We want to add a driverless, laser-guided pallet stacker to what we sell, about 200 a year. The first customer is a rental firm. Their units move from site to site, get knocked about, and are repaired in the field by whoever is free, so worn parts must come out without taking the truck apart. Aim for the middle of the market: price matters, but a truck standing still costs them more.

It has to lift 2000 kg at a 600 mm load centre and serve racks whose top beam is at 2.7 m. Forks should rise at 90 mm/s loaded, and it should drive at 1.5 m/s empty. Pallets are 800 x 1200 and 1000 x 1200, always entered from the short side, with no boards across the openings. On the narrow pallet, the tight one, the two openings are 100 mm high and run from 72 to 300 mm either side of centre. Sites are dry and indoors with level floors, but the concrete is worn, so expect dips and ridges of 4 mm. The rental firm's lorries set the size: at most 2.5 m long, 1.1 m wide, 2.55 m high and 1500 kg on the tail lift. It must charge itself at their 24 V, 100 A wall stations, which can be on either side of the truck. It has to meet ISO 3691-4, including seeing the 200 mm test body lying on the floor.

We have our own fabrication and machine shop with welding and painting, and the usual suppliers for castings, forgings, mouldings, sheet work, gears, hydraulics, motors, batteries and electronics. Use whatever suits the numbers.

The designer's answer:

## What 2000 kg at 3 m asks for

A pallet on a 2.7 m beam has its deck 100 higher, so the forks must pass 2.8 m with room to lift clear. The payload weighs 19.6 kN. Taking the truck at 1350 kg, 3350 kg rolls when laden. The lorry's limits shape the layout most.

| Choice | Option | At the brief's limits | Result |
|---|---|---|---|
| Truck | Counterbalanced | 1350 of body ahead of the forks: 2000 x 750 / 525 = 2900 kg just to balance | Too heavy |
| Truck | Legs outside the pallet | 1000 + 2 x 100 = 1200 wide | Too wide |
| Truck | Forks nested over two legs | Legs enter the pallet's openings | Chosen |
| Mast | One stage | Upper roller 480 above the forks: rails to about 3.4 m | Too high |
| Mast | Two stages, chained 2:1 | Rails end at 2095 | Chosen |
| Drive wheel | Rigid, between rigid casters | Hangs free over a 4 mm dip | No grip |
| Drive wheel | Sprung | Follows the floor | Chosen |

Springing the casters instead would let the truck roll with a load at 3 m.

## Legs and forks in a 100 mm opening

The load centre lies 7 behind the rockers' pivots, so the rollers carry the whole payload. Each leg bears 12 kN there. It is 100 x 55 bar, and its weakest section is at the last M16 thread of the mast's foot: 12 kN x 705 / 44,200 mm³ = 190 MPa. With the load 100 off centre one leg may bear 12 + 19.6 x 100 / 390 = 17 kN and see 271 MPa; S355 this thick yields at 335. Two 80 x 76 rollers per leg sit in a rocker, which shares about 6 kN to each over a ridge.

Each fork is two 25 mm bars joined by an 8 mm top. The shank is 67 deep: 19.6 kN x 633 / 4 / 18,700 mm³ = 166 MPa. The 65 deep blade sees 159 MPa behind the heel. Shank and blade are cut in one, so no weld crosses the heel. The top's seams start 400 from the fork's face, where the moment has fallen below half.

## Lift

Cylinders raise the inner mast 1460, and the chains raise the forks 2920, from 85 to 3005. With about 180 kg of carriage and 190 kg of inner mast, the cylinders need 2 x 21.4 + 1.9 = 44.7 kN. Two 45 bores give that at 140 bar, and 57 kN at the 180 bar relief. Each 35 rod, 1475 free at full stroke, buckles at about 70 kN and carries 22.

At 45 mm/s the oil power is 2.0 kW, so a 3 kW pack fits. A stroke takes 4.6 l from an 8 l tank. Each chain pulls 10.7 kN against 67 kN.

The payload alone puts 19.6 kN x 740 / 405 / 2 = 18 kN on an inner-mast roller; the offsets of cylinders and chains make it about 21. The outer rails, 130 x 50 x 20 channel, bend at about 75 MPa.

## Grip, drive and steering

The drive plate swings on a pivot 285 ahead of the wheel. Two springs, 396 from the pivot and pressed 50 at 29 N/mm, put 2 x 1.45 x 396 / 285 = 4.0 kN on the wheel. The unit's own weight makes it about 5 kN, and about 2 kN is left for each caster. With the droop nuts 13 off their brackets, the wheel sinks 8.8 and rises 8.6; 7 off would give 4.8, short of the 8 that a dip asks for while the casters stand on a ridge. At the bottom the wheel bears 1.0 kN less. The tread may wear by 3, to 224, before the wheel is changed: the brackets' slots, the cable bracket and the stop arm leave room for that swing too.

| Axis | Needs | Has |
|---|---|---|
| Traction, steady | 1.5% rolling drag, 493 N x 0.115 = 57 N m | 105 N m rated |
| Traction, laden at 0.6 m/s² | 2.5 kN x 0.115 = 288 N m | 315 N m peak |
| Steering at standstill | 0.7 x 5 kN x 75 / 4 = 66 N m | 270 N m rated |
| Lift | 44.7 kN | 57 kN at relief |

The traction motor stands on a bought 24:1 gearbox and turns with it in one slewing ring. A 50:1 reducer and a 20:100 gear pair steer it. Seats for reducer and ring are cut in one set-up, which fixes the gears' centre distance.

## Materials and processes at 200 a year

Nearly everything is cut from stock and welded. Dedicated tools are kept to the few shapes that plate can't give.

| Pieces | Material | Process and what it asks |
|---|---|---|
| Deck, skirt, bulkhead, partition | S355, 8 to 12 | Laser; skirt rolled |
| Legs | S355 bar | Sawn; threads after welding |
| Mast rails | S355 channel | Sawn |
| Ties, carriage plates | S355, 15 to 40 | Plasma; relief holes where a rail's corner must seat |
| Fork bars | 450 HB wear steel | Plasma, heel ground to R30, preheated for welding |
| Cylinders | S355 tube, chromed C45 rod, ductile iron gland | Sawn, turned, welded |
| Pins, anchors, steering gears | 42CrMo4 | Turned; gears hobbed |
| Bushes | Phosphor bronze | Turned, grooved for grease |
| Load rollers, caster wheels | TPU on S355 hubs | Moulded onto the hub |
| Front cover | ABS | Vacuum-formed with 3° draft, routed |
| Side panels, lid | DC01, 2 | Laser; panels bent |
| Caster guards | ABS | Injection-moulded with 2° draft |

Two large weldments never meet exactly. The mast therefore stands 5 off the bulkhead on shims, with M16 bolts in 24 mm holes.

Bought: motors, gearbox, slewing ring, mast rollers, chains, power pack, battery, drives, controllers and scanners.

## Seeing, charging and stopping

The navigation lidar stands on the fixed outer mast, so lifting doesn't move it, though the raised inner mast shades it toward the forks. Two corner scanners look 172 above the floor and two at the mast's foot look at 167, all below the 200 test body. Copper contacts on both flanks feed the 200 Ah battery. A stop cuts the drives' torque, opens the main contactor, drops the brake and shuts the lowering valve.

## Cables and hoses

The cylinders stand still, so no hose travels with the lift. Two carriage cables run over the chain sheaves, kept taut by spring tensioners. The drive unit's leads twist in one conduit with 840 free: 120° at full lock, or 143° a metre.

## Assembly and field repair

Chassis first, then rockers and casters. The drive unit is lowered in complete, its springs drawn down by their nuts. The outer mast is bolted on next, followed by cylinders, inner mast with carriage, power pack, electrical panel and battery, then head, scanners and covers.

A rocker drops out once its stop screws and set screws are out and its pin is pulled by the nipple's thread. With the truck jacked up, the drive wheel comes off five nuts and down through its well, and a caster's wheel off one bolt. The pins of rockers and drive unit are greased from their ends. The battery lifts out under the lid.

## Check against the brief

- 2000 kg at 600: stresses as above, under yield; fatigue at threads and welds to be worked out, load test to be done.
- 2.7 m beam: met, forks reach 3005, 205 above the pallet's opening.
- Pallets: met; 570 over the forks leaves 15 outside and 33 inside, and the lowered top at 85 leaves 15 above. That is by size: whether docking, sideways and in angle, keeps within the 15 is to be worked out and tested.
- 90 mm/s loaded: sized for, to be tested.
- 1.5 m/s empty: met down to the tread's wear limit, as the motor turns at 3100 rpm: 3100 / 24 = 129 rpm, or 1.51 m/s on a 224 wheel; 3000 rpm would give 1.47.
- 4 mm dips and ridges: travel met, 8.8 down and 8.6 up, with the droop nuts reset as the tread wears; the wheel in a dip while the casters stand on a ridge asks for 8 down. Pulling away laden in a dip: missed at the present ramp (step 2).
- Size: met, 2260 x 1000 x 2295.
- 1500 kg: 1350 kg is an estimate; to be weighed.
- Charging at 24 V, 100 A on either side: missed as yet. It charges only where the station's contacts match ours in height and spacing, and its plus contact lies toward the drive end; the flanks are wired in mirror image, so stations that are all alike fit just one of them (step 3); about two hours from empty.
- ISO 3691-4: scan height met; fields, braking and stability to be tested.
- Dry indoor use: met, IP20.
- Field repair: provided for; times to be tested.
- Knocks: an 8 mm skirt, a rubber bumper edge and caster guards are there to take them; not shown, impact tests to be done.
- Price: not costed.

Weak spots: the legs stand close together, so with 2000 kg at full height it would tip on a side slope of about 7% (estimate), or 5% with the load 100 off centre. It stacks on level floors only, and is held to 0.3 m/s with the forks above 500. A tilt sensor on the electrical panel reports to the safety controller, which bars lifting past 500, and travel with the forks above it, where the truck leans over 2.5%: half of that 5%, yet more than the 8 / 390 = 2.1% of one leg on a ridge and the other in a dip. Braking drive end first leaves about 4.2 kN on the wheel, good for some 0.75 m/s² laden with friction taken low, at 0.6, or 0.7 on a worn tread, where the springs press 0.3 kN less; that needs a test on dusty concrete. Pulling away forks first unloads the wheel in the same way, and 0.6 m/s² takes 2.5 kN: 0.6 x 4.2 just gives it, but a worn tread leaves 2.3 and a dip 1.9, so the wheel would slip. Both at once leave (0.6 x 2.9 - 0.5) / 3.35 = 0.37 m/s²; the laden ramp must come down to that, and be tried in the same test.

Next steps, none of them in the model that follows yet; all three hold up its release:

1. Tipping: tilt tests with the load 100 off centre set the tilt sensor's final limit; 2.5% rests on an estimate.
2. Braking and pulling away: lower the laden ramp, and set laden speed and scanner fields by the stopping distance measured in that test.
3. Charging: ask how high and how far apart the stations' contacts stand, and how they are wired; if all alike, swap the two leads of the flank that doesn't fit.

design.py (build123d, millimetres) builds the pieces and their assembly, and ends with product, the parts list, where each made piece names the folder of its shop programs. Its other words: bodies: what moves as one, the first standing still; joins: how the copies of a body hold; joints: a tree, each at 0 in the pose drawn; stops: copies that meet at the end of a range; couples: gears, screws, belts and cables; rolls: how it runs on the floor; springs: their two ends; cables: drawn only; order: each copy with the way it comes from, and how far; show: about six seconds of the product at work; along: threaded on before the wire is fixed; carries: the load of its use; yearly: how many are made in a year; spec: the ratings, loads, sizes and flows of such a product; drives: what moves each axis; tools: tool points with their payload; unit: two parts of one bought reducer or screw. Part 1 of 6:

FILE: design.py
"""Laser-guided pallet stacker, 2000 kg: drive end toward -y, forks toward +y, origin on the floor under the steering axis."""
import math
from functools import cache

from build123d import *


# ---------------------------------------------------------------- sizes

# Chassis
BUMPER_HALF, BUMPER_FRONT, BUMPER_BOW, BUMPER_CORNER, BUMPER_SWEEP = 500, -410, 2200, 78, 9
BUMPER_END, BUMPER_Z, BUMPER_DEPTH, BUMPER_BEVEL, BUMPER_PLATE_T = -115, 73, 28, 14, 5
EDGE_RAIL_Z, EDGE_RAIL_H, EDGE_RAIL_T, EDGE_SCREW_ANGLES, EDGE_SCREWS_Y, EDGE_LEAD_ANGLE = 89, 24, 10, (-8, -3.5, 3.5, 8), (-260, -160), -5.5
DECK_Z, DECK_T, DRIVE_WELL, CASTER_WELL = 100, 10, 330, 170
DECK_TOP = DECK_Z + DECK_T
BUMPER_LEAD, BUMPER_LEAD_D = (-200, -270), 14  # the safety edge's cable through the deck
PIVOT_WELL = (-85, 85, -324, -215)  # the drive unit's arms reach down through the deck
SKIRT_HALF, SKIRT_FRONT, SKIRT_BOW, SKIRT_CORNER, SKIRT_T, SKIRT_TOP, SWEEP = 426, -340, 1395, 110, 8, 390, 13
SKIRT_WINDOW_ANGLE, SKIRT_WINDOW_END, SKIRT_WINDOW_TOP = 56, -180, 243
MAST_REAR, MAST_SHIM_T, MAST_BOLT_HOLE, MAST_WASHER_T = 370, 5, 24, 6  # shims and wide holes take up 4 each way between the two weldments
BULKHEAD_Y, BULKHEAD_T, PARTITION_Y, PARTITION_T = MAST_REAR - MAST_SHIM_T, 12, 182, 10  # rear faces
BULKHEAD_FRONT, PARTITION_FRONT = BULKHEAD_Y - BULKHEAD_T, PARTITION_Y - PARTITION_T
WALL_T, WALL_FRONT, WALL_Z, WALL_TOP, WALL_WINDOWS = 12, -8, 330, 1195, [(*y, *z) for y in ((22, 150), (212, 328)) for z in ((440, 705), (795, 1120))]
LOOM_HOLE_X, LOOM_HOLE_Z, LOOM_HOLE_D, HOSE_HOLE_X, HOSE_HOLE_D, LEAD_WINDOW = 385, 1030, 50, 150, 50, (-165, -75, 910, 990)
TRAY_Z, TRAY_T, TRAY_HALF, TRAY_LIP = 200, 6, 320, 60

# Legs and load rollers
WHEELBASE, LEG_X, LEG_W, LEG_Z, LEG_H, LEG_END = 1293, 195, 100, 20, 55, 1192
LEG_TOP = LEG_Z + LEG_H
CHEEK_T, CHEEK_H, CHEEK_START, CHEEK_END, TOE_L, TOE_H = 12, 48, 1040, 1440, 46, 35
ROLLER_D, ROLLER_HUB_D, ROLLER_W, AXLE_D, AXLE_SPIGOT, SHIM_T = 80, 65, 76, 20, 18, 1
ROCKER_T, ROCKER_SPAN, ROCKER_Z, ROCKER_PIN_D, ROCKER_BUSH_D, ROCKER_STOP, ROCKER_STOP_D, ROCKER_STOP_HOLE = 8, 52, 44, 20, 24, 27, 10, 16
ROCKER_HALF, BUSH_PROUD, ROCKER_SHIM_T = ROLLER_W / 2 + SHIM_T, 0.8, 2  # the shims are chosen to suit the welded leg, for 0.2 to 0.5 of play
ROCKER_SWING = round(math.degrees((ROCKER_STOP_HOLE - ROCKER_STOP_D) / 2 / ROCKER_STOP), 1)
NIPPLE_WELL_D, NIPPLE_WELL, NIPPLE_THREAD, NIPPLE_HEX, GREASE_HOLE_D, GREASE_GROOVE_W, GREASE_GROOVE = 12, 3, 14, 7, 3, 1.6, 0.5  # for funnel nipples to DIN 3405, M6
ROCKER_PIN, ROCKER_POCKET, ROCKER_GREASE = ROCKER_PIN_D - 0.05, (5, 2.5), 4.4  # a pocket, across and deep, takes a set screw's dog point

# Casters
CASTER_X, CASTER_Y, CASTER_D, CASTER_HUB_D, CASTER_W, TRAIL = 410, -20, 115, 100, 80, 30
AXLE_HALF, AXLE_BORE = CASTER_W / 2 + SHIM_T, 12.5
YOKE_T, YOKE_TOP, YOKE_R = 8, 134, 15
SWIVEL_D, SWIVEL_Z, SWIVEL_PILOT, SWIVEL_PCD, SWIVEL_LOWER, SWIVEL_UPPER = 100, 141, 60, 80, 143, 186
BRIDGE_Z, BRIDGE_T, BRIDGE_R, BRIDGE_HALF, BRIDGE_IN, BRIDGE_EAR = 205, 10, 12, 98, 310, 55
GUARD_W, GUARD_Z, GUARD_H, GUARD_OUT, GUARD_R, GUARD_WALL, GUARD_SCREWS_AT = 140, 200, 145, 47, 22, 3, [(-32, 70), (32, 70)]
GUARD_DRAFT, GUARD_SEAT, SLEEVE_D, SLEEVE_FLANGE = 2, 4, 9, 1  # steel sleeves take the screws' preload off the plastic

# Drive unit
DRIVE_D, DRIVE_W, WHEEL_PCD, WHEEL_WEB, GEAR_OFFSET, HELICAL, BEVEL = 230, 75, 80, (-7, 5), 85, 4, 6
MODULE, GEAR_TEETH, PINION_TEETH, BACKLASH, GEAR_Z, GEAR_W, PINION_W, STEER_REDUCTION = 3, 100, 20, 0.2, 305, 25, 29, 50
PINION_X = -MODULE * (GEAR_TEETH + PINION_TEETH) / 2
NECK_D, MOTOR_Z, MOTOR_FLANGE, MOTOR_D, MOTOR_L, MOTOR_PCD, BRAKE_L, ENCODER_L = 164, 395, 15, 124, 195, 145, 50, 35
RING_Z, RING_H, RING_STEP, RING_BORE, RING_RACE, RING_D, RING_INNER_PCD, RING_OUTER_PCD = GEAR_Z + GEAR_W, 32, 5, 170, 221, 272, 195, 247
RING_SPIGOT, RING_SPIGOT_H = 228, 4
PLATE_Z, PLATE_T = RING_Z + RING_STEP + RING_H, 20
PLATE_TOP = PLATE_Z + PLATE_T
REDUCER_PILOT, REDUCER_PCD, REDUCER_FLANGE, REDUCER_L, SERVO_L, PINION_BORE, KEY = 70, 100, 12, 85, 120, 20, 6
PINION_Z = GEAR_Z - (PINION_W - GEAR_W) / 2
STEER_RANGE, STOP_R, STOP_ANGLE, STOP_PIN_D, STOP_ARM_T = 120, 145, 133, 20, 8
PIVOT_Y, PIVOT_Z, PIVOT_D, PIVOT_TUBE_D, PIVOT_BUSH_D, PIVOT_HALF, PIVOT_ARM_X, PIVOT_LUG_X, PIVOT_T, ARM_T = -285, 68, 25, 50, 32, 80, 50, 86.3, 15, 20  # low, so that braking hardly unloads the wheel
PIVOT_BOSS, PIVOT_SEAT_L, PIVOT_FLANGE, PIVOT_SHIM_T = 36, 30, 3, 3  # the shims are chosen to suit the welded lugs, for 0.3 to 0.6 of play
PIVOT_PIN, PIVOT_POCKET, PIVOT_GREASE = PIVOT_D - 0.08, (8, 3), 12
SPRING_X, SPRING_Y, SPRING_D, SPRING_WIRE, SPRING_COILS, SPRING_L, SPRING_FREE, BUMP, DROOP = 160, 111, 70, 9, 10, 150, 200, 12, 13  # the wheel bears 5 kN and leaves 1.9 on each caster; it rises and sinks over 8, for a dip beside a ridge
SPRING_SEAT_D, SPRING_SEAT_T, SPRING_ROD_D, DROOP_NUT_D, DROOP_NUT_H = 50, 8, 24, 34.5, 19
BRACKET_W, BRACKET_T, BRACKET_R, BRACKET_H, BRACKET_SCREWS_AT = 72, 10, 12, 95, [(-21, 72), (21, 72)]
BRACKET_Z, SPRING_ROD_L = PLATE_TOP + SPRING_L, SPRING_FREE + BRACKET_T + DROOP_NUT_H + 6  # the whole nut is on the rod before it meets the slack spring

# Mast
STROKE, MAST_Y, RAIL_D, RAIL_W, RAIL_T, OUTER_X, INNER_X, MAST_TOP = 1460, 560, 130, 50, 20, 315, 262, 2095
RAIL_REAR, RAIL_FRONT = MAST_Y - RAIL_D / 2, MAST_Y + RAIL_D / 2
FOOT_T, FOOT_HALF, FOOT_EAR_Y, FOOT_BOLTS_Y, INNER_Z = 30, 330, 505, (402, 588), 110
FOOT_TOP = LEG_TOP + FOOT_T
TIE_HALF, TIE_T, TIE_FRONT, TIE_CORNER, TIE_END, TIE_BAR, TIE_OPEN, TIE_STEP = 345, 30, 335, 70, 600, 388, 230, 484
MIDDLE_TIE_Z, TOP_TIE_T, HOIST_SCREWS_AT = 1700, 25, [(-292, 364), (292, 364)]
LOWER_TIE_Z, LOWER_TIE_BAR, MAST_BOLTS_X, SOCKET_HOLE = 1120, 422, (-305, -60, 60, 305), 44
TOP_TIE_Z, LOWER_TIE_TOP = MAST_TOP - TOP_TIE_T, LOWER_TIE_Z + TIE_T
POST_X, POST_Y, POST_W, POST_D, POST_WALL, POST_HOLE_Y = 138, 392, 30, 40, 3, 382
STRIP_W, STRIP_T, STRIP_PITCH = 22, 3, 30
LUG_T, LUG_H, LUG_SCREW_Z = 20, 80, 38
INNER_TIE_T, INNER_TIES_Z, INNER_TIE_REAR = 40, (215, 1700), 426  # only the lower one meets the mast switches, in the last 22 of the stroke
HEAD_TIE_T, HEAD_TIE_REAR = 40, 418
HEAD_TIE_Z = MAST_TOP - HEAD_TIE_T
MAST_ROLLERS_Z, CARRIAGE_ROLLERS_Z, CARRIAGE_STOPS_Z = (160, 565), (185, 565), (128, 2082)
TRACK_ROLLER_D, TRACK_ROLLER_W, STUB_SPIGOT, STUB_DEPTH, STUB_SHOULDER, SIDE_PLAY = 89.4, 24, 25, 10, 5, 0.3  # combined rollers
CYLINDER_X, CYLINDER_Y, TUBE_D, BORE, ROD_D, GLAND_TOP, COLLAR_D = 272, 445, 55, 45, 35, 1890, 70
BASE_L, BASE_SPIGOT, PISTON_L, GLAND_THREAD, GLAND_FLANGE, COLLAR_L, COLLAR_LAP, PORT_Z = 130, 15, 90, 52, 10, 70, 25, 150
LEAD_IN, LEAD_IN_L, ROD_PILOT, ROD_PILOT_L = 3, 2.5, 22, 8  # seals ride up a cone of about 30 degrees
BREATHER_UP, PORT_ANGLE = 31, 45  # the ports face outward and toward the bulkhead, the breathers the other way
PISTON_Z = FOOT_TOP + BASE_L + BASE_SPIGOT
GLAND_Z = PISTON_Z + PISTON_L + STROKE
COLLAR_Z = GLAND_TOP - GLAND_FLANGE - COLLAR_L
TUBE_L = COLLAR_Z + COLLAR_LAP - FOOT_TOP - BASE_L
SEAT_D, SEAT_Z, SEAT_DEPTH = 60, 1905, 45
ROD_L = SEAT_Z + SEAT_DEPTH - PISTON_Z - PISTON_L
G38, G38_PITCH, TEE, TEE_H, TEE_Y, TEE_PORTS_Y, PORT_FLAT, PORT_FLAT_L, OIL_ROOM = 16.66, 1.337, 60, 70, 406, -8, 24, 30, 32  # ports to ISO 228 G3/8
ORFS, ORFS_PITCH, ADAPTOR_HEX, ADAPTOR_L, FITTING_L = 17.46, 1.588, 9, 20, 50  # face seals to ISO 8434-3, 11/16-16 UN
HOSE_D, HOSE_R, HOSE_TILT, HOSE_LOOP_Z, ELBOW_REACH, ELBOW_L, ELBOW_R = 17, 120, 15, 260, 43, 55, 14  # hose 2SC DN10 to EN 857: 330 bar, bends to R90
TEE_X, INLET_X = (TEE / 2 + ELBOW_REACH) / 2, 1.5 * (TEE / 2 + ELBOW_REACH)  # so that both cylinders' loops have one span
CHAIN_X, CHAIN_PITCH, CHAIN_W, CHAIN_H, CHAIN_LINKS, TAIL_LINKS, CHAIN_GROOVE = 175, 15.875, 20, 15, 47, 7, 24  # leaf chain BL544 to ISO 4347, 22.8 over its rivets
LEAF, CHAIN_PIN_D = CHAIN_W / 8, 5.95  # laced 4 x 4
SHEAVE_Y, SHEAVE_Z, SHEAVE_R, SHEAVE_D, SHEAVE_IN, SHEAVE_OUT, SHEAVE_PIN_D, HANGER_X, HANGER_T = 452, 1993, 50, 112, 158, 210, 30, 128, 25  # so close under the head tie that neither chain nor cable can ride off
HANGER_REAR, HANGER_UNDER, HANGER_BORE, PIN_FLANGE_D, PIN_FLANGE_T, PIN_FLANGE_PCD = 31, 36, 30.2, 58, 6, 44  # hanger and cheek are welded on a mandrel
SHEAVE_CHEEK_X = CYLINDER_X - SEAT_D / 2 - HANGER_T
CHAIN_REAR, CHAIN_FRONT = SHEAVE_Y - SHEAVE_R, SHEAVE_Y + SHEAVE_R
ANCHOR_D, ANCHOR_HEAD, ANCHOR_SHANK, ANCHOR_PIN_Z, ANCHOR_SLOT, ANCHOR_SLOT_DEPTH, ANCHOR_SET = 26, 30, 110, 22, 5.4, 17, 48  # each anchor takes up 40, a chain's two 3% of its length
MAST_CABLE_X, MAST_CABLE_D, ENERGY_X, ENERGY_W, ENERGY_D, ENERGY_TOP, ENERGY_PITCH = 201.5, 6.5, 210, 34, 26, 1865, 22

# Carriage and forks
FORK_FACE, FORK_L, FORK_W, FORK_H, FORK_TOP, FORK_T, FORK_BAR_T, FORK_TAPER, FORK_TIP_W, LOAD_CENTRE = 700, 1150, 180, 60, 85, 8, 25, 150, 70, 600
FORK_TIP, FORK_HEEL, HEEL_R, FORK_UNDER = FORK_FACE + FORK_L, 633, 30, FORK_TOP - FORK_T
HEEL_H, HEEL_L, FORK_SEAM_Y, FORK_SLIT = 65, 150, FORK_FACE + 400, 3  # the top's seams begin where the bars bear a third of the heel's moment
APRON_T, APRON_Z, APRON_TOP, SHANK_TOP, NOSE_WALL, NOSE_H, NOSE_LAP = 20, 120, 720, 660, 20, 30, 40
APRON_SETBACK, APRON_GAP = 22, 1  # the apron meets the shanks at their neutral axis
APRON_FRONT = FORK_FACE - APRON_SETBACK
APRON_REAR = APRON_FRONT - APRON_T
SIDE_PLATE_X, SIDE_PLATE_T, SIDE_PLATE_REAR, SIDE_PLATE_Z, BEAM_Z, BEAM_T, BEAM_REAR = 194, 15, 522, 130, 260, 30, 480
CAMERA_Z, PALLET_SWITCH_Z, HUB_Y, WIRE_AT, FORK_CABLE_X, FORK_CABLE_Y, TIP_SENSOR_Y, CLAMP_Z = 140, 102, 520, (-90, 560), 137, 644, FORK_TIP - 45, 330

# Covers
COVER_FRONT, COVER_BOW, COVER_CORNER, COVER_HALF, COVER_WALL, COVER_EDGE, HEM, RIM, SLOPE, BODY_TOP = -345, 1400, 115, 440, 3.3, 15, 315, 1060, 40, 1290
SHOULDER_Z, SHOULDER_ANGLE, NOTCH_W, NOTCH_TOP, INDICATOR_Z, INDICATOR_D, INDICATOR_HOLE, LENS_D = 1205, 42, 510, 375, 858, 80, 60, 52
SEAM, DRAFT, COVER_SCREWS_Z, COVER_SCREW_IN, COVER_LUG = -10, 3, (450, 785, 1110), 25, (48, 40, 8)
CONSOLE_W, CONSOLE_T, CONSOLE_START, CONSOLE_CORNER, CONSOLE_LIP = 520, 8, 82, 95, 52
CONSOLE_WINDOW, CONSOLE_SCREWS_AT = (-200, 200, 105, 305), [(x, y) for x in (-228, 228) for y in (190, 315)]
SCREEN_Y, SCREEN_W, SCREEN_H, SCREEN_T, GLASS_W, GLASS_H, CONTROL_X, CONTROL_ROWS, BUTTON_HOLE = 205, 172, 136, 9, 140, 88, 163, (278, 205, 132), 22.3
PANEL_T, PANEL_R, PANEL_FLANGE_IN, PANEL_SCREWS_AT = 2, 3, 310, [(y, z) for y in (7, 344) for z in (410, 780, 1150)]
LID_HALF, LID_SCREWS_AT = 356, [(x, y) for x in (-334, 334) for y in (25, 130, 320)]
FLANK_Y, HANDLE_Z, HANDLE_SPAN, HANDLE_OUT, HANDLE_D, FLANK_STOP_Z, FLANK_SELECTOR_Z, FLANK_BUTTON_Z = 86, 1030, 56, 24, 8, 905, 858, 824
CHARGE_Y, CHARGE_Z, CHARGE_L, CHARGE_H, CHARGE_T, CONTACT_PITCH, CONTACT_W, CONTACT_H, CONTACT_T = 270, 530, 150, 80, 25, 76, 60, 56, 6
CHARGE_POST_D, CHARGE_COLLAR_D, CHARGE_COLLAR_L = 16, 20, 8
CHARGE_POST_L = CHARGE_T + 0.2 + CHARGE_COLLAR_L
FAN_Z, FAN, FAN_T, FAN_HOLES = 620, 120, 25, 105
SCANNER_X, SCANNER_Y, SCANNER_W, SCANNER_BODY, SCANNER_H, SCANNER_SCREWS_AT = 423, -282, 80, 50, 115, [(-28, -39), (28, -39)]  # so far forward that the two fields meet inside the bumper
SCANNER_BEAM, SCANNER_WINDOW = 62, 24  # the fields lie 172 and 167 above the floor: under the casters' guards, and under the 200 of ISO 3691-4's lying test body
REAR_LIDAR_X = 375  # one on each ear of the mast foot: it sees its flank, the fork's heel and on over the legs

# Head
HEAD_HALF, HEAD_FRONT, HEAD_REAR, HEAD_H, HEAD_T, HEAD_PLATE_T, HEAD_SWEEP, HEAD_BOW, NECK_HALF, NECK_FRONT, NECK_T = 170, 200, 390, 100, 2, 3, 12, 280, 145, 265, 25
HEAD_Z = MAST_TOP + NECK_T
HEAD_SCREWS_AT, PILLARS_AT, PILLAR_D = [(-40, 360), (40, 360)], [(x, y) for x in (-150, 150) for y in (258, 345)], 12
HEAD_BOLTS_AT = [(-100, 360), (100, 360)]
LAMP_X, LAMP_Z, LAMP_D, LIDAR_Y, DOME_D, DOME_H, DOME_PCD, LIDAR_D, LIDAR_H, LIDAR_CAP = 102, 60, 50, 297, 176, 17, 84, 52, 58, 20

# Hydraulics and electrics
PACK_X, PACK_Y, PACK_Z, MANIFOLD_W, MANIFOLD_H, PACK_PLATE_T, PUMP_MOTOR_L, TANK_W, TANK_H = 300, 72, 520, 130, 60, 10, 240, 170, 288
PACK_SCREWS_AT, PACK_PLATE_SCREWS_AT, PACK_PORT = [(-40, 30), (40, 30)], [(x, z) for x in (-88, 88) for z in (14, 50)], (35, 30)
BATTERY_HALF, BATTERY_Y, BATTERY_D, BATTERY_H = 300, 256, 144, 600
RETAINER_X, RETAINER_W, RETAINER_T, RETAINER_LUG_T, RETAINER_LUG_AT, RETAINER_SCREWS_AT = 210, 56, 8, 12, (0, -11), [(-15, -48), (15, -48)]  # from the bulkhead's face
BATTERY_Z = TRAY_Z + TRAY_T
BATTERY_TOP = BATTERY_Z + BATTERY_H
BOARD_PANEL, BOARD_PANEL_T, SPACER_L, BOARD_PANEL_SCREWS_AT = (-360, 360, 640, 1240), 5, 15, [(s * x, z) for s in (-1, 1) for x, z in ((190, 656), (344, 1020), (344, 1224))]
PANEL_FACE = PARTITION_FRONT - SPACER_L - BOARD_PANEL_T
UNITS = {  # middle x and z on the panel, width, height, depth, signal sockets
    "Steering drive": (-295, 790, 90, 140, 35, 7), "Traction drive": (-150, 790, 150, 190, 60, 5), "Pump drive": (30, 790, 150, 190, 60, 3),
    "Battery plug": (10, 950, 130, 50, 35, 0), "Main fuse": (195, 965, 100, 36, 40, 1), "Main contactor": (300, 965, 70, 110, 55, 2),
    "Converter": (-290, 1135, 90, 130, 35, 10), "Navigation controller": (-135, 1135, 190, 130, 50, 24), "Network switch": (20, 1135, 90, 130, 35, 9),
    "Wireless client": (110, 1135, 60, 100, 30, 1), "Safety controller": (205, 1145, 112, 150, 50, 28), "Horn": (305, 1135, 64, 64, 35, 1),
    "Tilt sensor": (150, 790, 60, 40, 25, 1)}
SOCKET_SHIFTS = {"Steering drive": (0, 40), "Traction drive": (0, 40), "Pump drive": (40, 92), "Main fuse": (-25, 0), "Main contactor": (0, 82)}  # clear of the bars and the cable bracket
EAR, EAR_T, SOCKET_PITCH, SOCKET_H, POST_TOP, BAR_T, BAR_W = 7, 3, 22, 8, 75, 4, 24
PLUS_POSTS, MINUS_POSTS, LINK_POSTS = [(-195, 868), (-15, 868), (318, 965)], [(-105, 828), (75, 828)], [(228, 965), (282, 965)]
BOARD_AT, BOARD_W, BOARD_H, BOARD_T, BOARD_STAND = (-268, 945), 156, 84, 1.6, 10
BOARD_HOLES = [(x, y) for x in (-73, 73) for y in (-37, 37)]
OUTPUTS, OUTPUT_PITCH, OUTPUT_Y, INPUT_AT, SUPPLY_AT = ("lamps", "indicator", "horn", "fan", "stop loop", "valve", "brake", "contactor"), 16, -33, (15, 34), (-45, 33)
LED_BOARD_D, LED_BOARD_PCD, BEZEL_L = 64, 52, 16
SENSOR_HOLES, MAST_SWITCH_X, MAST_SWITCH_Y, TRAVEL_SWITCH_AT, ENCODER_AT = [(0, -9), (0, 9)], 85, 374, (28, 320), (-110, 545)
LOOM_HALF, LOOM_Z, LOOM_H, LOOM_T, LOOM_OUT, LOOM_POSTS_X, EYE_Z, EYE_W = 335, 1045, 30, 3, 80, (-245, 0, 245), 1000, 72
CONDUIT_D, CONDUIT_THREAD, CONDUIT_HOLE, CONDUIT_GLAND_H, CONDUIT_FOOT_Z, CONDUIT_ARCH_Z, CONDUIT_END = 34.5, 40, 40.5, 30, 790, 1245, (240, -60)
CABLE_BRACKET_W, CABLE_BRACKET_IN, CABLE_BRACKET_OUT, CABLE_BRACKET_SCREWS_AT = 58, 33, 52, [(-18, 41), (18, 41)]

PITCH = {3: 0.5, 4: 0.7, 5: 0.8, 6: 1, 8: 1.25, 10: 1.5, 12: 1.75, 16: 2, 20: 2.5, 22: 1, CONDUIT_THREAD: 1.5, GLAND_THREAD: 2, G38: G38_PITCH, ORFS: ORFS_PITCH}
UP, DOWN, RIGHT, LEFT, FORE, AFT = (0, 0, 1), (0, 0, -1), (1, 0, 0), (-1, 0, 0), (0, 1, 0), (0, -1, 0)
SIDES = (-1, 1)
CUT, KEEP = Mode.SUBTRACT, Mode.INTERSECT


# ---------------------------------------------------------------- features that many pieces share

def sin(angle):
    return math.sin(math.radians(angle))


def cos(angle):
    return math.cos(math.radians(angle))


def tan(angle):
    return math.tan(math.radians(angle))


def at(x=0, y=0, z=0, way=UP):
    """A place whose own z points that way; where it lies level, its own y points up."""
    return Plane((x, y, z), x_dir=Vector(UP).cross(Vector(way)) if abs(way[2]) < 1 else RIGHT, z_dir=way).location


def upright(x, t, side=1):
    """The place of a plate drawn in y and z, from x outward by t on that side."""
    return at(x if side > 0 else -x - t, 0, 0, RIGHT)


def both_ends(distance):
    """Two places on a local z axis, facing away from its middle."""
    return at(z=-distance, way=DOWN), at(z=distance)


def circle_of(pcd, count, start=0):
    return [(pcd / 2 * cos(start + 360 * k / count), pcd / 2 * sin(start + 360 * k / count)) for k in range(count)]


def mirrored(*half):
    """Corners on the right, from front to rear, and the same on the left."""
    return [*half, *[(-x, *rest) for x, *rest in reversed(half) if x]]


def outline(*corners):
    """A polygon; a third number rounds that corner, or chamfers it if negative."""
    with BuildSketch() as shape:
        Polygon(*[c[:2] for c in corners], align=None)
        for x, y, size in (c for c in corners if len(c) > 2 and c[2]):
            corner = shape.vertices().sort_by_distance((x, y, 0))[0]
            fillet(corner, size) if size > 0 else chamfer(corner, -size)
    return shape.sketch


def section(*corners):
    """Half the section of a round piece, from diameters and heights."""
    return Plane.XZ * outline(*[(d / 2, *rest) for d, *rest in corners])


def folded(t, *path):
    """The section of bent sheet: path is its outside, turning left, with the inner radius at each corner."""
    points = [Vector(*p[:2]) for p in path]
    lefts = [Vector(UP).cross((b - a).normalized()) for a, b in zip(points, points[1:])]
    mitres = [lefts[0], *[(a + b) / (1 + a.dot(b)) for a, b in zip(lefts, lefts[1:])], lefts[-1]]
    inside = [((p + m * t).X, (p + m * t).Y, *c[2:]) for p, m, c in zip(points, mitres, path)]
    return outline(*[(x, y, *[r + t for r in rest]) for x, y, *rest in path], *reversed(inside))


def prow(half, front, bow, corner, sweep, rear, inset=0, flare=0):
    """The corners of a plan with a bowed front and round corners, inset all round; flare: its flanks close in toward the front."""
    apex = front + bow - (bow - inset) / cos(sweep)
    half -= inset / cos(flare)
    x = (half - (rear - apex) * tan(flare)) / (1 - tan(sweep) * tan(flare))
    y = apex + x * tan(sweep)
    return [(-half, rear), (-x, y, corner - inset), (0, apex, bow - inset), (x, y, corner - inset), (half, rear)]


def rectangle(x0, x1, y0, y1, r=0, mode=Mode.ADD):
    with Locations(((x0 + x1) / 2, (y0 + y1) / 2)):
        RectangleRounded(abs(x1 - x0), abs(y1 - y0), r, mode=mode) if r else Rectangle(abs(x1 - x0), abs(y1 - y0), mode=mode)


def holes(d, *spots):
    with Locations(*spots):
        Circle(d / 2, mode=CUT)


def block(x0, x1, y0, y1, z0, z1, mode=Mode.ADD):
    with Locations(((x0 + x1) / 2, (y0 + y1) / 2, (z0 + z1) / 2)):
        Box(abs(x1 - x0), abs(y1 - y0), abs(z1 - z0), mode=mode)


def boss(d, z0, z1, *places, mode=Mode.ADD):
    with Locations(*(places or [at()])), Locations((0, 0, (z0 + z1) / 2)):
        Cylinder(d / 2, abs(z1 - z0), mode=mode)


def drilled(d, depth, *places):
    """Blind holes that end in the drill's point."""
    with Locations(*places):
        add(Solid.revolve(section((0, 0), (d, 0), (d, -depth), (0, -depth - d / 2 * tan(31))).face(), 360, Axis.Z), mode=CUT)


def tapped(d, depth, *places):
    """Blind threads, drilled three pitches deeper."""
    boss(d, -depth, 0, *places, mode=CUT)
    drilled(core(d), depth + 3 * PITCH[d], *places)


def core(d):
    return round(d - PITCH[d], 1) if d < 15 else round(2 * (d - PITCH[d]) + 0.1) / 2


def countersunk(d, depth, *places):
    """Through holes for ISO 10642 screws."""
    with Locations(*places):
        CounterSinkHole(round(1.1 * d, 1 if d < 8 else 0) / 2, 1.12 * d + 0.1, depth, 90)


def on_top(z, spots, way=UP):
    return [at(x, y, z, way) for x, y in spots]


def spur_gear(teeth):
    """Involute teeth of 20 degrees, the first on +x."""
    pitch, base = MODULE * teeth / 2, MODULE * teeth / 2 * cos(20)
    tip, root = pitch + MODULE, pitch - 1.25 * MODULE
    involute = lambda r: math.degrees(math.tan(a := math.acos(min(base / r, 1))) - a)
    half = lambda r: math.degrees((math.pi * MODULE - BACKLASH) / 4 / pitch) + involute(pitch) - involute(r)
    polar = lambda r, angle: (r * cos(angle), r * sin(angle))
    low = max(base, root)
    radii = [low + (tip - low) * share for share in (0, 0.08, 0.25, 0.55, 1)]
    edges = []
    for middle in (360 * k / teeth for k in range(teeth)):
        rising, falling = ([polar(r, middle + side * half(r)) for r in radii] for side in SIDES)
        edges += [Edge.make_spline([Vector(p) for p in flank]) for flank in (rising, falling)]
        edges.append(Edge.make_three_point_arc(rising[-1], polar(tip, middle), falling[-1]))
        edges.append(Edge.make_three_point_arc(polar(root, middle + half(low)), polar(root, middle + 180 / teeth), polar(root, middle + 360 / teeth - half(low))))
        if low > root:
            edges += [Edge.make_line(polar(root, middle + side * half(low)), polar(low, middle + side * half(low))) for side in SIDES]
    return Face(Wire(edges))


# ---------------------------------------------------------------- chassis

def bumper_plan(inset, rear=BUMPER_END):
    return outline(*prow(BUMPER_HALF, BUMPER_FRONT, BUMPER_BOW, max(BUMPER_CORNER, inset + 10), BUMPER_SWEEP, rear, inset))


def behind_bumper(angle):
    """A place on the back of the bumper plate's bow, facing inward."""
    r = BUMPER_BOW - BUMPER_DEPTH - BUMPER_PLATE_T
    return at(r * sin(angle), BUMPER_FRONT + BUMPER_BOW - r * cos(angle), EDGE_RAIL_Z, (-sin(angle), cos(angle), 0))


EDGE_LEAD = behind_bumper(EDGE_LEAD_ANGLE)
EDGE_SCREWS = [*map(behind_bumper, EDGE_SCREW_ANGLES), *[at(s * (BUMPER_HALF - BUMPER_DEPTH - BUMPER_PLATE_T), y, EDGE_RAIL_Z, (-s, 0, 0)) for s in SIDES for y in EDGE_SCREWS_Y]]


def scanner_screws():
    return [(s * SCANNER_X + x, SCANNER_Y + y) for s in SIDES for x, y in SCANNER_SCREWS_AT]


@cache
def make_deck():
    with BuildPart() as deck:
        with BuildSketch():
            add(bumper_plan(BUMPER_DEPTH))
            rectangle(-SKIRT_HALF, SKIRT_HALF, BUMPER_END, BULKHEAD_Y)
            holes(DRIVE_WELL, (0, 0))
            holes(CASTER_WELL, *[(s * CASTER_X, CASTER_Y) for s in SIDES])
            rectangle(*PIVOT_WELL, 3, CUT)
            holes(5, *scanner_screws())
            holes(BUMPER_LEAD_D, BUMPER_LEAD)
        extrude(amount=DECK_T)
    return deck.part


@cache
def make_skirt():
    path = prow(SKIRT_HALF, SKIRT_FRONT, SKIRT_BOW, SKIRT_CORNER, SWEEP, BULKHEAD_FRONT)
    corner_x, corner_y = SKIRT_HALF - SKIRT_CORNER, path[1][1] + SKIRT_CORNER * tan((90 - SWEEP) / 2)
    with BuildPart() as skirt:
        extrude(folded(SKIRT_T, *[(x, y, *[r - SKIRT_T for r in rest]) for x, y, *rest in path]), SKIRT_TOP - DECK_TOP)
        for s in SIDES:  # windows for the corner scanners
            window = [(corner_x, corner_y), (corner_x + 200 * cos(SKIRT_WINDOW_ANGLE), corner_y - 200 * sin(SKIRT_WINDOW_ANGLE)), (BUMPER_HALF, SKIRT_FRONT), (BUMPER_HALF, SKIRT_WINDOW_END), (corner_x, SKIRT_WINDOW_END)]
            extrude(outline(*[(s * x, y) for x, y in window]), SKIRT_WINDOW_TOP - DECK_TOP, mode=CUT)
        with BuildSketch(Plane.YZ):  # arches over the caster bridges, and the guards' threads
            with Locations((CASTER_Y, 0)):
                RectangleRounded(2 * BRIDGE_HALF + 0.2, 2 * (BRIDGE_Z + BRIDGE_T - DECK_TOP) + 0.2, BRIDGE_R + BRIDGE_T)
            with Locations(*[(CASTER_Y + y, GUARD_Z + z - DECK_TOP) for y, z in GUARD_SCREWS_AT]):
                Circle(3)
        extrude(amount=BUMPER_HALF, both=True, mode=CUT)
    return skirt.part


def body_section(lower_half, top):
    """The outline of an upright plate across the body, under the shoulders and the lid."""
    shoulder = SHOULDER_Z + (COVER_HALF - SKIRT_HALF) / tan(SHOULDER_ANGLE) - 5
    under_flange = BODY_TOP - 2 * PANEL_T - 1
    step = [(lower_half, SKIRT_TOP + 1), (SKIRT_HALF, SKIRT_TOP + 1)] if lower_half < SKIRT_HALF else []
    return outline(*mirrored((lower_half, DECK_TOP), *step, (SKIRT_HALF, shoulder), (SKIRT_HALF - (under_flange - shoulder) * tan(SHOULDER_ANGLE), under_flange),
                             (PANEL_FLANGE_IN - 3, under_flange), (PANEL_FLANGE_IN - 3, top)))


@cache
def make_bulkhead():
    """Takes the mast's upper bolts"""
    with BuildPart() as bulkhead:
        with BuildSketch():
            add(body_section(SKIRT_HALF, BODY_TOP - PANEL_T))
            holes(MAST_BOLT_HOLE, *[(x, LOWER_TIE_Z + TIE_T / 2) for x in MAST_BOLTS_X])
            holes(LOOM_HOLE_D, *[(s * LOOM_HOLE_X, LOOM_HOLE_Z) for s in SIDES])
            holes(HOSE_HOLE_D, (INLET_X, PORT_Z))
        extrude(amount=BULKHEAD_T)
    return bulkhead.part


@cache
def make_partition():
    """Between drive bay and battery bay"""
    with BuildPart() as partition:
        with BuildSketch():
            add(body_section(SKIRT_HALF - SKIRT_T, BODY_TOP - PANEL_T))
            holes(LOOM_HOLE_D, *[(s * LOOM_HOLE_X, LOOM_HOLE_Z) for s in SIDES])
            holes(HOSE_HOLE_D, (HOSE_HOLE_X, PORT_Z))
            rectangle(*LEAD_WINDOW, 15, CUT)
            holes(10, *[(s * SPRING_X + x, BRACKET_Z + z) for s in SIDES for x, z in BRACKET_SCREWS_AT])
            holes(10, *[(PACK_X + x, PACK_Z + z) for x, z in PACK_PLATE_SCREWS_AT])
            holes(8, *BOARD_PANEL_SCREWS_AT)
            holes(SOCKET_HOLE, *[(x, LOWER_TIE_Z + TIE_T / 2) for x in MAST_BOLTS_X])  # a driver reaches the mast's bolts through these
        extrude(amount=PARTITION_T)
    return partition.part


@cache
def make_side_wall():
    """Braces the bulkhead and carries a side panel"""
    with BuildPart() as wall:
        with BuildSketch():
            rectangle(WALL_FRONT, BULKHEAD_Y, WALL_Z, WALL_TOP, 4)
            for window in WALL_WINDOWS:
                rectangle(*window, 20, CUT)
            holes(6, *PANEL_SCREWS_AT)
        extrude(amount=WALL_T)
    return wall.part


LUG_BACK = (COVER_WALL + COVER_LUG[2]) * tan(DRAFT) - (WALL_FRONT - SEAM) / cos(DRAFT)


@cache
def make_cover_lug():
    length, width, t = COVER_LUG
    with BuildPart() as lug:
        with BuildSketch():
            add(outline((0, -width / 2), (0, width / 2), (-length, width / 2, 10), (-length, -width / 2, 10)))
            holes(6, (LUG_BACK - COVER_SCREW_IN, 0))
        extrude(amount=t)
    return lug.part


@cache
def make_battery_tray():
    with BuildPart() as tray:
        extrude(Plane.XZ * folded(TRAY_T, (-TRAY_HALF, TRAY_LIP), (-TRAY_HALF, 0, 8), (TRAY_HALF, 0, 8), (TRAY_HALF, TRAY_LIP)), BULKHEAD_FRONT - PARTITION_Y)
    return tray.part


@cache
def make_battery_retainer():
    """Screwed down on the battery and on its lug"""
    with BuildPart() as retainer:
        with BuildSketch():
            rectangle(-RETAINER_W / 2, RETAINER_W / 2, RETAINER_SCREWS_AT[0][1] - 14, -1, 5)
            holes(9, RETAINER_LUG_AT, *RETAINER_SCREWS_AT)
        extrude(amount=RETAINER_T)
    return retainer.part


@cache
def make_retainer_lug():
    """The battery lifts out past it"""
    with BuildPart() as lug:
        with BuildSketch():
            add(outline(*mirrored((RETAINER_W / 2, 2 * RETAINER_LUG_AT[1], 5), (RETAINER_W / 2, 0))))
            holes(8, RETAINER_LUG_AT)
        extrude(amount=RETAINER_LUG_T)
    return lug.part


@cache
def make_bumper_plate():
    """A band under the deck's rim: the two back the safety edge over its whole height"""
    path = prow(BUMPER_HALF, BUMPER_FRONT, BUMPER_BOW, BUMPER_CORNER, BUMPER_SWEEP, BUMPER_END, BUMPER_DEPTH)
    with BuildPart() as plate:
        extrude(Pos(0, 0, BUMPER_Z) * folded(BUMPER_PLATE_T, *[(x, y, *[r - BUMPER_PLATE_T for r in rest]) for x, y, *rest in path]), DECK_Z - BUMPER_Z)
        boss(6.6, -BUMPER_PLATE_T - 1, 1, *EDGE_SCREWS, mode=CUT)
        boss(9, -BUMPER_PLATE_T - 1, 1, EDGE_LEAD, mode=CUT)
    return plate.part


@cache
def make_leg():
    """Bar 100 x 55"""
    with BuildPart() as leg:
        block(-LEG_W / 2, LEG_W / 2, 0, LEG_END - PARTITION_Y, 0, LEG_H)
        tapped(16, 28, *[at(0, y - PARTITION_Y, LEG_H) for y in FOOT_BOLTS_Y])
    return leg.part


@cache
def make_leg_packer():
    """Bar 100 x 25 between leg and deck"""
    with BuildPart() as packer:
        block(-LEG_W / 2, LEG_W / 2, 0, BULKHEAD_Y - PARTITION_Y - 12, 0, DECK_Z - LEG_TOP)
    return packer.part


@cache
def make_leg_cheek():
    """Turned over, it serves the leg's other side; the rocker's stop is a screw, sunk flush in its outer face"""
    start, end, half = CHEEK_START - WHEELBASE, CHEEK_END - WHEELBASE, CHEEK_H / 2
    with BuildPart() as cheek:
        with BuildSketch():
            add(outline((start, -half, -12), (end, -half, -8), (end, half, -8), (start, half, -12)))
            holes(ROCKER_PIN_D, (0, 0))
        extrude(amount=CHEEK_T)
        boss(6, -half, half, at(0, 0, CHEEK_T / 2, FORE), mode=CUT)
        with Locations((ROCKER_STOP, 0, CHEEK_T)):
            CounterSinkHole(ROCKER_STOP_D / 2, 1.12 * ROCKER_STOP_D + 0.1, CHEEK_T, 90)
    return cheek.part


@cache
def make_leg_toe():
    with BuildPart() as toe:
        block(-LEG_W / 2, LEG_W / 2, -TOE_L + 6, 0, 0, TOE_H)
    return toe.part


# ---------------------------------------------------------------- load rollers and casters

@cache
def make_rocker_plate():
    drop = ROLLER_D / 2 - ROCKER_Z
    with BuildPart() as plate:
        with BuildSketch():
            rectangle(-ROCKER_SPAN - 18, ROCKER_SPAN + 18, -22, 22, 14)
            holes(ROCKER_BUSH_D, (0, 0))
            holes(ROCKER_STOP_HOLE, *[(s * ROCKER_STOP, 0) for s in SIDES])
            holes(AXLE_SPIGOT, *[(s * ROCKER_SPAN, drop) for s in SIDES])
        extrude(amount=ROCKER_T)
    return plate.part


def grease_groove(bore, z):
    boss(bore + 2 * GREASE_GROOVE, z - GREASE_GROOVE_W / 2, z + GREASE_GROOVE_W / 2, mode=CUT)


def greased_pin(d, half, groove, screw, pocket):
    """Each end has a sunk nipple, a way from it to a bush's groove, and a pocket for a set screw; the nipple's thread also takes a puller"""
    with BuildPart() as pin:
        revolve(section((0, -half), (d, -half, -1), (d, half, -1), (0, half)), Axis.Z)
        drilled(NIPPLE_WELL_D, NIPPLE_WELL, *both_ends(half))
        tapped(6, NIPPLE_THREAD, *both_ends(half))
        drilled(core(6), half - groove + GREASE_HOLE_D, *both_ends(half))
        boss(GREASE_HOLE_D, -d, d, *[at(0, 0, s * groove, RIGHT) for s in SIDES], mode=CUT)
        drilled(*pocket, *[at(0, d / 2, s * screw, FORE) for s in SIDES])
    return pin.part


@cache
def make_rocker_bush():
    """Stands proud of its plate as a thrust face"""
    with BuildPart() as bush:
        revolve(section((ROCKER_PIN_D + 0.06, 0, -0.3), (ROCKER_BUSH_D + 0.06, 0, -0.5), (ROCKER_BUSH_D + 0.06, ROCKER_T + BUSH_PROUD), (ROCKER_PIN_D + 0.06, ROCKER_T + BUSH_PROUD, -0.3)), Axis.Z)
        grease_groove(ROCKER_PIN_D + 0.06, ROCKER_GREASE)
    return bush.part


ROCKER_PIN_SIZES = ROCKER_PIN, LEG_W / 2 + CHEEK_T, ROCKER_HALF + ROCKER_GREASE, (LEG_W + CHEEK_T) / 2, ROCKER_POCKET


@cache
def make_rocker_pin():
    return greased_pin(*ROCKER_PIN_SIZES)


def bearing_seats(width):
    """Half an axle, from its shoulder at the side plate inward: the seat of a 6204."""
    return [(AXLE_D + 0.01, width / 2 + SHIM_T, -0.3), (AXLE_D + 0.01, width / 2 - 14), (25, width / 2 - 14, -0.3)]


def both_halves(half):
    return [*half, *[(d, -z, *rest) for d, z, *rest in reversed(half)]]


@cache
def make_roller_axle():
    """Its ends are pressed into the rocker plates, which the leg's cheeks keep on"""
    end = ROCKER_HALF + ROCKER_T
    with BuildPart() as axle:
        revolve(section(*both_halves([(0, end), (AXLE_SPIGOT + 0.04, end, -0.7), (AXLE_SPIGOT + 0.04, ROCKER_HALF), *bearing_seats(ROLLER_W)])), Axis.Z)
    return axle.part


@cache
def make_wheel_axle():
    """A caster's sleeve, clamped in the yoke by a bolt that passes through both"""
    with BuildPart() as axle:
        revolve(section(*both_halves([(AXLE_BORE, AXLE_HALF), *bearing_seats(CASTER_W)])), Axis.Z)
    return axle.part


def wheel_hub(d, width):
    """Bored for two 6204 bearings."""
    end = width / 2
    with BuildPart() as hub:
        revolve(section(*both_halves([(42, end - 14), (46.98, end - 14), (46.98, end, -0.5), (d, end)])), Axis.Z)
    return hub.part


def tyre(hub_d, d, width):
    end = width / 2
    with BuildPart() as tread:
        revolve(section((hub_d, -end), (d, -end, 4), (d, end, 4), (hub_d, end)), Axis.Z)
    return tread.part


@cache
def make_roller_hub():
    return wheel_hub(ROLLER_HUB_D, ROLLER_W)


@cache
def make_roller_tyre():
    return tyre(ROLLER_HUB_D, ROLLER_D, ROLLER_W)


@cache
def make_caster_hub():
    return wheel_hub(CASTER_HUB_D, CASTER_W)


@cache
def make_caster_tyre():
    return tyre(CASTER_HUB_D, CASTER_D, CASTER_W)


@cache
def make_caster_yoke():
    half, axle = AXLE_HALF + YOKE_T, CASTER_D / 2
    with BuildPart() as yoke:
        extrude(Plane.XZ * folded(YOKE_T, (half, 0), (half, YOKE_TOP, YOKE_R), (-half, YOKE_TOP, YOKE_R), (-half, 0)), 60, both=True)
        extrude(Plane.YZ * outline((-32, YOKE_TOP), (-32, 85), (TRAIL - 12, axle - 20, 15), (TRAIL + 20, axle - 20, 15), (TRAIL + 20, YOKE_TOP)), half, both=True, mode=KEEP)
        boss(25, YOKE_TOP - YOKE_T, YOKE_TOP, mode=CUT)
        boss(AXLE_BORE, -half, half, at(0, TRAIL, axle, RIGHT), mode=CUT)
    return yoke.part


@cache
def make_kingpin():
    """Seats for a 6205 and a 6204"""
    top = SWIVEL_UPPER + 13.7
    with BuildPart() as pin:
        revolve(section((0, YOKE_TOP - YOKE_T), (24.8, YOKE_TOP - YOKE_T, -1), (24.8, YOKE_TOP), (32, YOKE_TOP), (32, SWIVEL_LOWER, -0.3), (25.01, SWIVEL_LOWER), (25.01, SWIVEL_LOWER + 16),
                        (24.4, SWIVEL_LOWER + 18), (24.4, SWIVEL_UPPER, -0.3), (20.01, SWIVEL_UPPER), (20.01, top, -0.5), (0, top)), Axis.Z)
        tapped(8, 16, at(z=top))
    return pin.part


@cache
def make_swivel_housing():
    with BuildPart() as housing:
        revolve(section((51.98, SWIVEL_Z, -0.5), (SWIVEL_D, SWIVEL_Z, -3), (SWIVEL_D, BRIDGE_Z, -0.5), (SWIVEL_PILOT - 0.4, BRIDGE_Z), (SWIVEL_PILOT - 0.4, BRIDGE_Z + 4, -1), (46.98, BRIDGE_Z + 4, -0.5),
                        (46.98, SWIVEL_UPPER), (42, SWIVEL_UPPER), (42, SWIVEL_LOWER + 15), (51.98, SWIVEL_LOWER + 15)), Axis.Z)
        tapped(8, 18, *on_top(BRIDGE_Z, circle_of(SWIVEL_PCD, 4, 45)))
    return housing.part


@cache
def make_end_washer():
    with BuildPart() as washer:
        with BuildSketch():
            Circle(13.5)
            holes(9, (0, 0))
        extrude(amount=3)
    return washer.part


@cache
def make_caster_bridge():
    """Its ear reaches out through the skirt, under the yellow guard"""
    top = BRIDGE_Z + BRIDGE_T - DECK_TOP
    with BuildPart() as bridge:
        extrude(Plane.YZ.offset(BRIDGE_IN - CASTER_X) * folded(BRIDGE_T, (BRIDGE_HALF, 0), (BRIDGE_HALF, top, BRIDGE_R), (-BRIDGE_HALF, top, BRIDGE_R), (-BRIDGE_HALF, 0)), SKIRT_HALF - BRIDGE_IN)
        boss(2 * BRIDGE_EAR, top - BRIDGE_T, top)
        boss(SWIVEL_PILOT, 0, top, mode=CUT)
        boss(9, 0, top, *circle_of(SWIVEL_PCD, 4, 45), mode=CUT)
    return bridge.part


def guard_form(inset, past=0):
    """The guard as a solid, inset all over; it runs so far past its open sides."""
    half, lean = GUARD_W / 2 - inset + past * tan(GUARD_DRAFT), GUARD_DRAFT
    with BuildPart() as solid:
        extrude(Pos(0, 0, -past) * outline(*mirrored((half, -GUARD_H), (half, GUARD_H - inset + past * tan(lean)))), GUARD_OUT - inset + past, taper=lean)
        fillet([e for e in solid.edges() if e.center().Y > -GUARD_H / 2 and e.center().Z > 1], GUARD_R - inset)
        split(bisect_by=Plane((0, -past, 0), z_dir=(0, cos(lean), -sin(lean))))
    return solid.part


def guard_wells():
    """Where the screws' heads sink in."""
    with BuildPart() as wells:
        with Locations(*GUARD_SCREWS_AT):
            add(Solid.revolve(section((0, 0), (SLEEVE_D, 0), (SLEEVE_D, GUARD_SEAT), (11, GUARD_SEAT), (13.5, GUARD_OUT), (0, GUARD_OUT)).face(), 360, Axis.Z))
    return wells.part


@cache
def make_caster_guard():
    """A hollow pad over the caster's mount, open below and toward the flank."""
    with BuildPart() as guard:
        add(guard_form(0))
        add(guard_form(GUARD_WALL, 1), mode=CUT)
        with Locations(*GUARD_SCREWS_AT):
            Cone(8, 9.2, GUARD_OUT - 1, align=(Align.CENTER, Align.CENTER, Align.MIN))
        add(guard_wells(), mode=CUT)
        step = COVER_HALF - SKIRT_HALF + 1  # it steps over the covers
        extrude(Plane.YZ * outline((HEM - GUARD_Z - 3, 0), (GUARD_H, 0), (GUARD_H, step), (HEM - GUARD_Z - 2, step)), GUARD_W, both=True, mode=CUT)
    return guard.part


# ---------------------------------------------------------------- drive and steering

def sensor_holes(place):
    return [place * Pos(x, y) for x, y in SENSOR_HOLES]


HOME_SWITCH = Pos(STOP_R, 0, 0) * Rot(0, 0, 90)  # its window, midway between its screws, looks up at the stop arm's flag
STOP_PINS_AT = [(STOP_R * cos(STOP_ANGLE), s * STOP_R * sin(STOP_ANGLE)) for s in SIDES]


@cache
def make_drive_plate():
    with BuildPart() as plate:
        with BuildSketch():
            add(outline((-95, -250, 15), (95, -250, 15), (195, -60, 40), (195, 156, 25), (-195, 156, 25), (-240, 55, 25), (-240, -60, 25)))
            holes(RING_SPIGOT, (0, 0))
            holes(REDUCER_PILOT, (PINION_X, 0))
            holes(11, *circle_of(RING_OUTER_PCD, 6, 30))
            holes(6, *[(PINION_X + x, y) for x, y in circle_of(REDUCER_PCD, 4, 45)])
            holes(16, *[(s * SPRING_X, SPRING_Y) for s in SIDES])
            holes(STOP_PIN_D, *STOP_PINS_AT)
        extrude(amount=PLATE_T)
        tapped(3, 8, *sensor_holes(Pos(0, 0, PLATE_T) * HOME_SWITCH))
    return plate.part

@cache
def make_pivot_arm():
    top = PLATE_Z - PIVOT_Z
    with BuildPart() as arm:
        with BuildSketch():
            add(outline((-PIVOT_BOSS, -PIVOT_BOSS, 30), (PIVOT_BOSS, -PIVOT_BOSS, 30), (110, top - 70), (110, top), (40, top), (-PIVOT_BOSS, 40, 40)))
            holes(PIVOT_TUBE_D + 0.2, (0, 0))
        extrude(amount=ARM_T)
    return arm.part


@cache
def make_pivot_tube():
    """Its bush seats lie under the arms' welds, and are bored after welding."""
    with BuildPart() as tube:
        revolve(section((PIVOT_BUSH_D, -PIVOT_HALF, -0.5), (PIVOT_TUBE_D, -PIVOT_HALF, -1), (PIVOT_TUBE_D, PIVOT_HALF, -1), (PIVOT_BUSH_D, PIVOT_HALF, -0.5),
                        (PIVOT_BUSH_D, PIVOT_HALF - PIVOT_SEAT_L), (28, PIVOT_HALF - PIVOT_SEAT_L), (28, PIVOT_SEAT_L - PIVOT_HALF), (PIVOT_BUSH_D, PIVOT_SEAT_L - PIVOT_HALF)), Axis.Z)
    return tube.part


@cache
def make_pivot_bush():
    """Its bore closes to size as it is pressed in."""
    with BuildPart() as bush:
        revolve(section((PIVOT_D + 0.06, -26, -0.5), (PIVOT_BUSH_D + 0.07, -26, -0.7), (PIVOT_BUSH_D + 0.07, 0), (44, 0), (44, PIVOT_FLANGE, -0.3), (PIVOT_D + 0.06, PIVOT_FLANGE, -0.5)), Axis.Z)
        grease_groove(PIVOT_D + 0.06, -PIVOT_GREASE)
    return bush.part


@cache
def make_pivot_lug():
    """Hangs under the deck."""
    top = DECK_Z - PIVOT_Z
    with BuildPart() as lug:
        with BuildSketch():
            add(outline(*mirrored((PIVOT_BOSS, -PIVOT_BOSS, 20), (PIVOT_BOSS, top))))
            holes(PIVOT_D, (0, 0))
        extrude(amount=PIVOT_T)
        boss(8, 0, PIVOT_BOSS, at(0, 0, PIVOT_T / 2, LEFT), mode=CUT)
    return lug.part


PIVOT_PIN_SIZES = PIVOT_PIN, PIVOT_LUG_X + PIVOT_T, PIVOT_HALF - PIVOT_GREASE, PIVOT_LUG_X + PIVOT_T / 2, PIVOT_POCKET


@cache
def make_pivot_pin():
    return greased_pin(*PIVOT_PIN_SIZES)


@cache
def make_steering_gear():
    with BuildPart() as gear:
        extrude(spur_gear(GEAR_TEETH), GEAR_W, dir=UP)
        revolve(section((0, 0), (RING_BORE + 2, 0), (RING_BORE, 1), (RING_BORE, GEAR_W - 1), (RING_BORE + 2, GEAR_W), (0, GEAR_W)), Axis.Z, mode=CUT)
        boss(11, 0, GEAR_W, *circle_of(RING_INNER_PCD, 6, 30), mode=CUT)
    return gear.part


@cache
def make_steering_pinion():
    with BuildPart() as pinion:
        extrude(spur_gear(PINION_TEETH), PINION_W, dir=UP)
        revolve(section((0, 0), (PINION_BORE + 1, 0), (PINION_BORE, 0.5), (PINION_BORE, PINION_W - 0.5), (PINION_BORE + 1, PINION_W), (0, PINION_W)), Axis.Z, mode=CUT)
        block(0, KEYWAY_TO, -KEY / 2, KEY / 2, 0, PINION_W, CUT)  # keyway to DIN 6885
    return pinion.part


KEYWAY_TO = PINION_BORE / 2 + 2.8


@cache
def make_stop_arm():
    """Turns with the drive unit: flag of the home switch, and meets the stop pins just past the range."""
    with BuildPart() as arm:
        with BuildSketch():
            add(outline((34, -66, 3), (66, -66, 10), (105, -12, 15), (STOP_R + 8, -12, 3), (STOP_R + 8, 12, 3), (105, 12, 15), (66, 66, 10), (34, 66, 3)))
            holes(MOTOR_D + 2, (0, 0))
            holes(9, *[(MOTOR_PCD / 2 * cos(45), s * MOTOR_PCD / 2 * sin(45)) for s in SIDES])
        extrude(amount=STOP_ARM_T)
    return arm.part


@cache
def make_spring():
    with BuildPart() as spring:
        revolve(section((SPRING_D - 2 * SPRING_WIRE, 0), (SPRING_D, 0), (SPRING_D, SPRING_L), (SPRING_D - 2 * SPRING_WIRE, SPRING_L)), Axis.Z)
    return spring.part


@cache
def make_spring_rod():
    """Its shoulder is the bump stop. Its nut draws the spring down until the bracket can be screwed on, and is then backed off as the droop stop."""
    shoulder, top = SPRING_L - BUMP, SPRING_ROD_L
    with BuildPart() as rod:
        revolve(section((0, -PLATE_T), (16, -PLATE_T, -1.5), (16, SPRING_SEAT_T - 4), (13, SPRING_SEAT_T - 4), (13, SPRING_SEAT_T), (SPRING_ROD_D, SPRING_SEAT_T, -0.5), (SPRING_ROD_D, shoulder, -0.5),
                        (16, shoulder), (16, top, -1.5), (0, top)), Axis.Z)
        boss(8, -SPRING_ROD_D / 2, SPRING_ROD_D / 2, at(0, 0, 50, RIGHT), mode=CUT)  # for a tommy bar
    return rod.part


@cache
def make_spring_seat():
    """Centres the spring on its rod."""
    with BuildPart() as seat:
        with BuildSketch():
            Circle(SPRING_SEAT_D / 2)
            holes(16.5, (0, 0))
        extrude(amount=SPRING_SEAT_T)
    return seat.part


@cache
def make_spring_bracket():
    reach = PARTITION_FRONT - SPRING_Y
    with BuildPart() as bracket:
        extrude(Plane.YZ * folded(BRACKET_T, (-38, 0), (reach, 0, BRACKET_R), (reach, BRACKET_H)), BRACKET_W / 2, both=True)
        with BuildSketch():
            with Locations((0, 3.5)):  # the rod swings with the drive plate, further on a worn tread
                SlotOverall(55, 17, rotation=90)
        extrude(amount=BRACKET_T, mode=CUT)
        boss(11, 0, BRACKET_T, *[at(x, reach, z, AFT) for x, z in BRACKET_SCREWS_AT], mode=CUT)
    return bracket.part


BRAKE_TOP = MOTOR_Z + MOTOR_L + BRAKE_L


@cache
def make_cable_bracket():
    """Stands on the brake and holds the lower end of the conduit on the steering axis."""
    top, half = CONDUIT_FOOT_Z - BRAKE_TOP, CABLE_BRACKET_W / 2
    with BuildPart() as bracket:
        extrude(Plane.YZ * folded(LOOM_T, (CABLE_BRACKET_IN, 0), (CABLE_BRACKET_OUT, 0, LOOM_T), (CABLE_BRACKET_OUT, top, LOOM_T), (-half, top)), half, both=True)
        fillet(bracket.edges().filter_by(Axis.Z).group_by(Axis.Y)[0], 20)
        boss(CONDUIT_HOLE, top - LOOM_T, top, mode=CUT)
        boss(5.5, 0, LOOM_T, *CABLE_BRACKET_SCREWS_AT, mode=CUT)
    return bracket.part


# ---------------------------------------------------------------- mast

def rail(length):
    """Mast channel 130 x 50 x 20, its back on x = 0 and open toward -x."""
    return outline((0, -RAIL_D / 2), (0, RAIL_D / 2), (-RAIL_W, RAIL_D / 2), (-RAIL_W, RAIL_D / 2 - RAIL_T), (-RAIL_T, RAIL_D / 2 - RAIL_T),
                   (-RAIL_T, RAIL_T - RAIL_D / 2), (-RAIL_W, RAIL_T - RAIL_D / 2), (-RAIL_W, -RAIL_D / 2)), length


TRAVEL_SWITCH = at(0, TRAVEL_SWITCH_AT[0], TRAVEL_SWITCH_AT[1] - FOOT_TOP, RIGHT)  # sees the inner rail until the forks are 500 up


@cache
def make_outer_rail():
    with BuildPart() as part:
        extrude(*rail(MAST_TOP - FOOT_TOP))
        boss(9, -RAIL_T, 0, TRAVEL_SWITCH, mode=CUT)
        tapped(3, 8, *sensor_holes(TRAVEL_SWITCH))
    return part.part


@cache
def make_inner_rail():
    with BuildPart() as part:
        extrude(*rail(MAST_TOP - INNER_Z))
        drilled(STUB_SPIGOT, STUB_DEPTH, *[at(0, 0, z - INNER_Z, RIGHT) for z in MAST_ROLLERS_Z])
        boss(12, -RAIL_T, 0, *[at(0, 0, z - INNER_Z, RIGHT) for z in CARRIAGE_STOPS_Z], mode=CUT)
    return part.part


ENCODER_SCREWS_AT, TEE_SCREWS_AT = [(-42, 0), (42, 0)], [(-20, 20), (20, 20)]
REAR_LIDAR_SCREWS_AT = [(s * (REAR_LIDAR_X - y), MAST_Y + x) for s in SIDES for x, y in SCANNER_SCREWS_AT]


def shifted(middle, spots):
    return [(middle[0] + x, middle[1] + y) for x, y in spots]
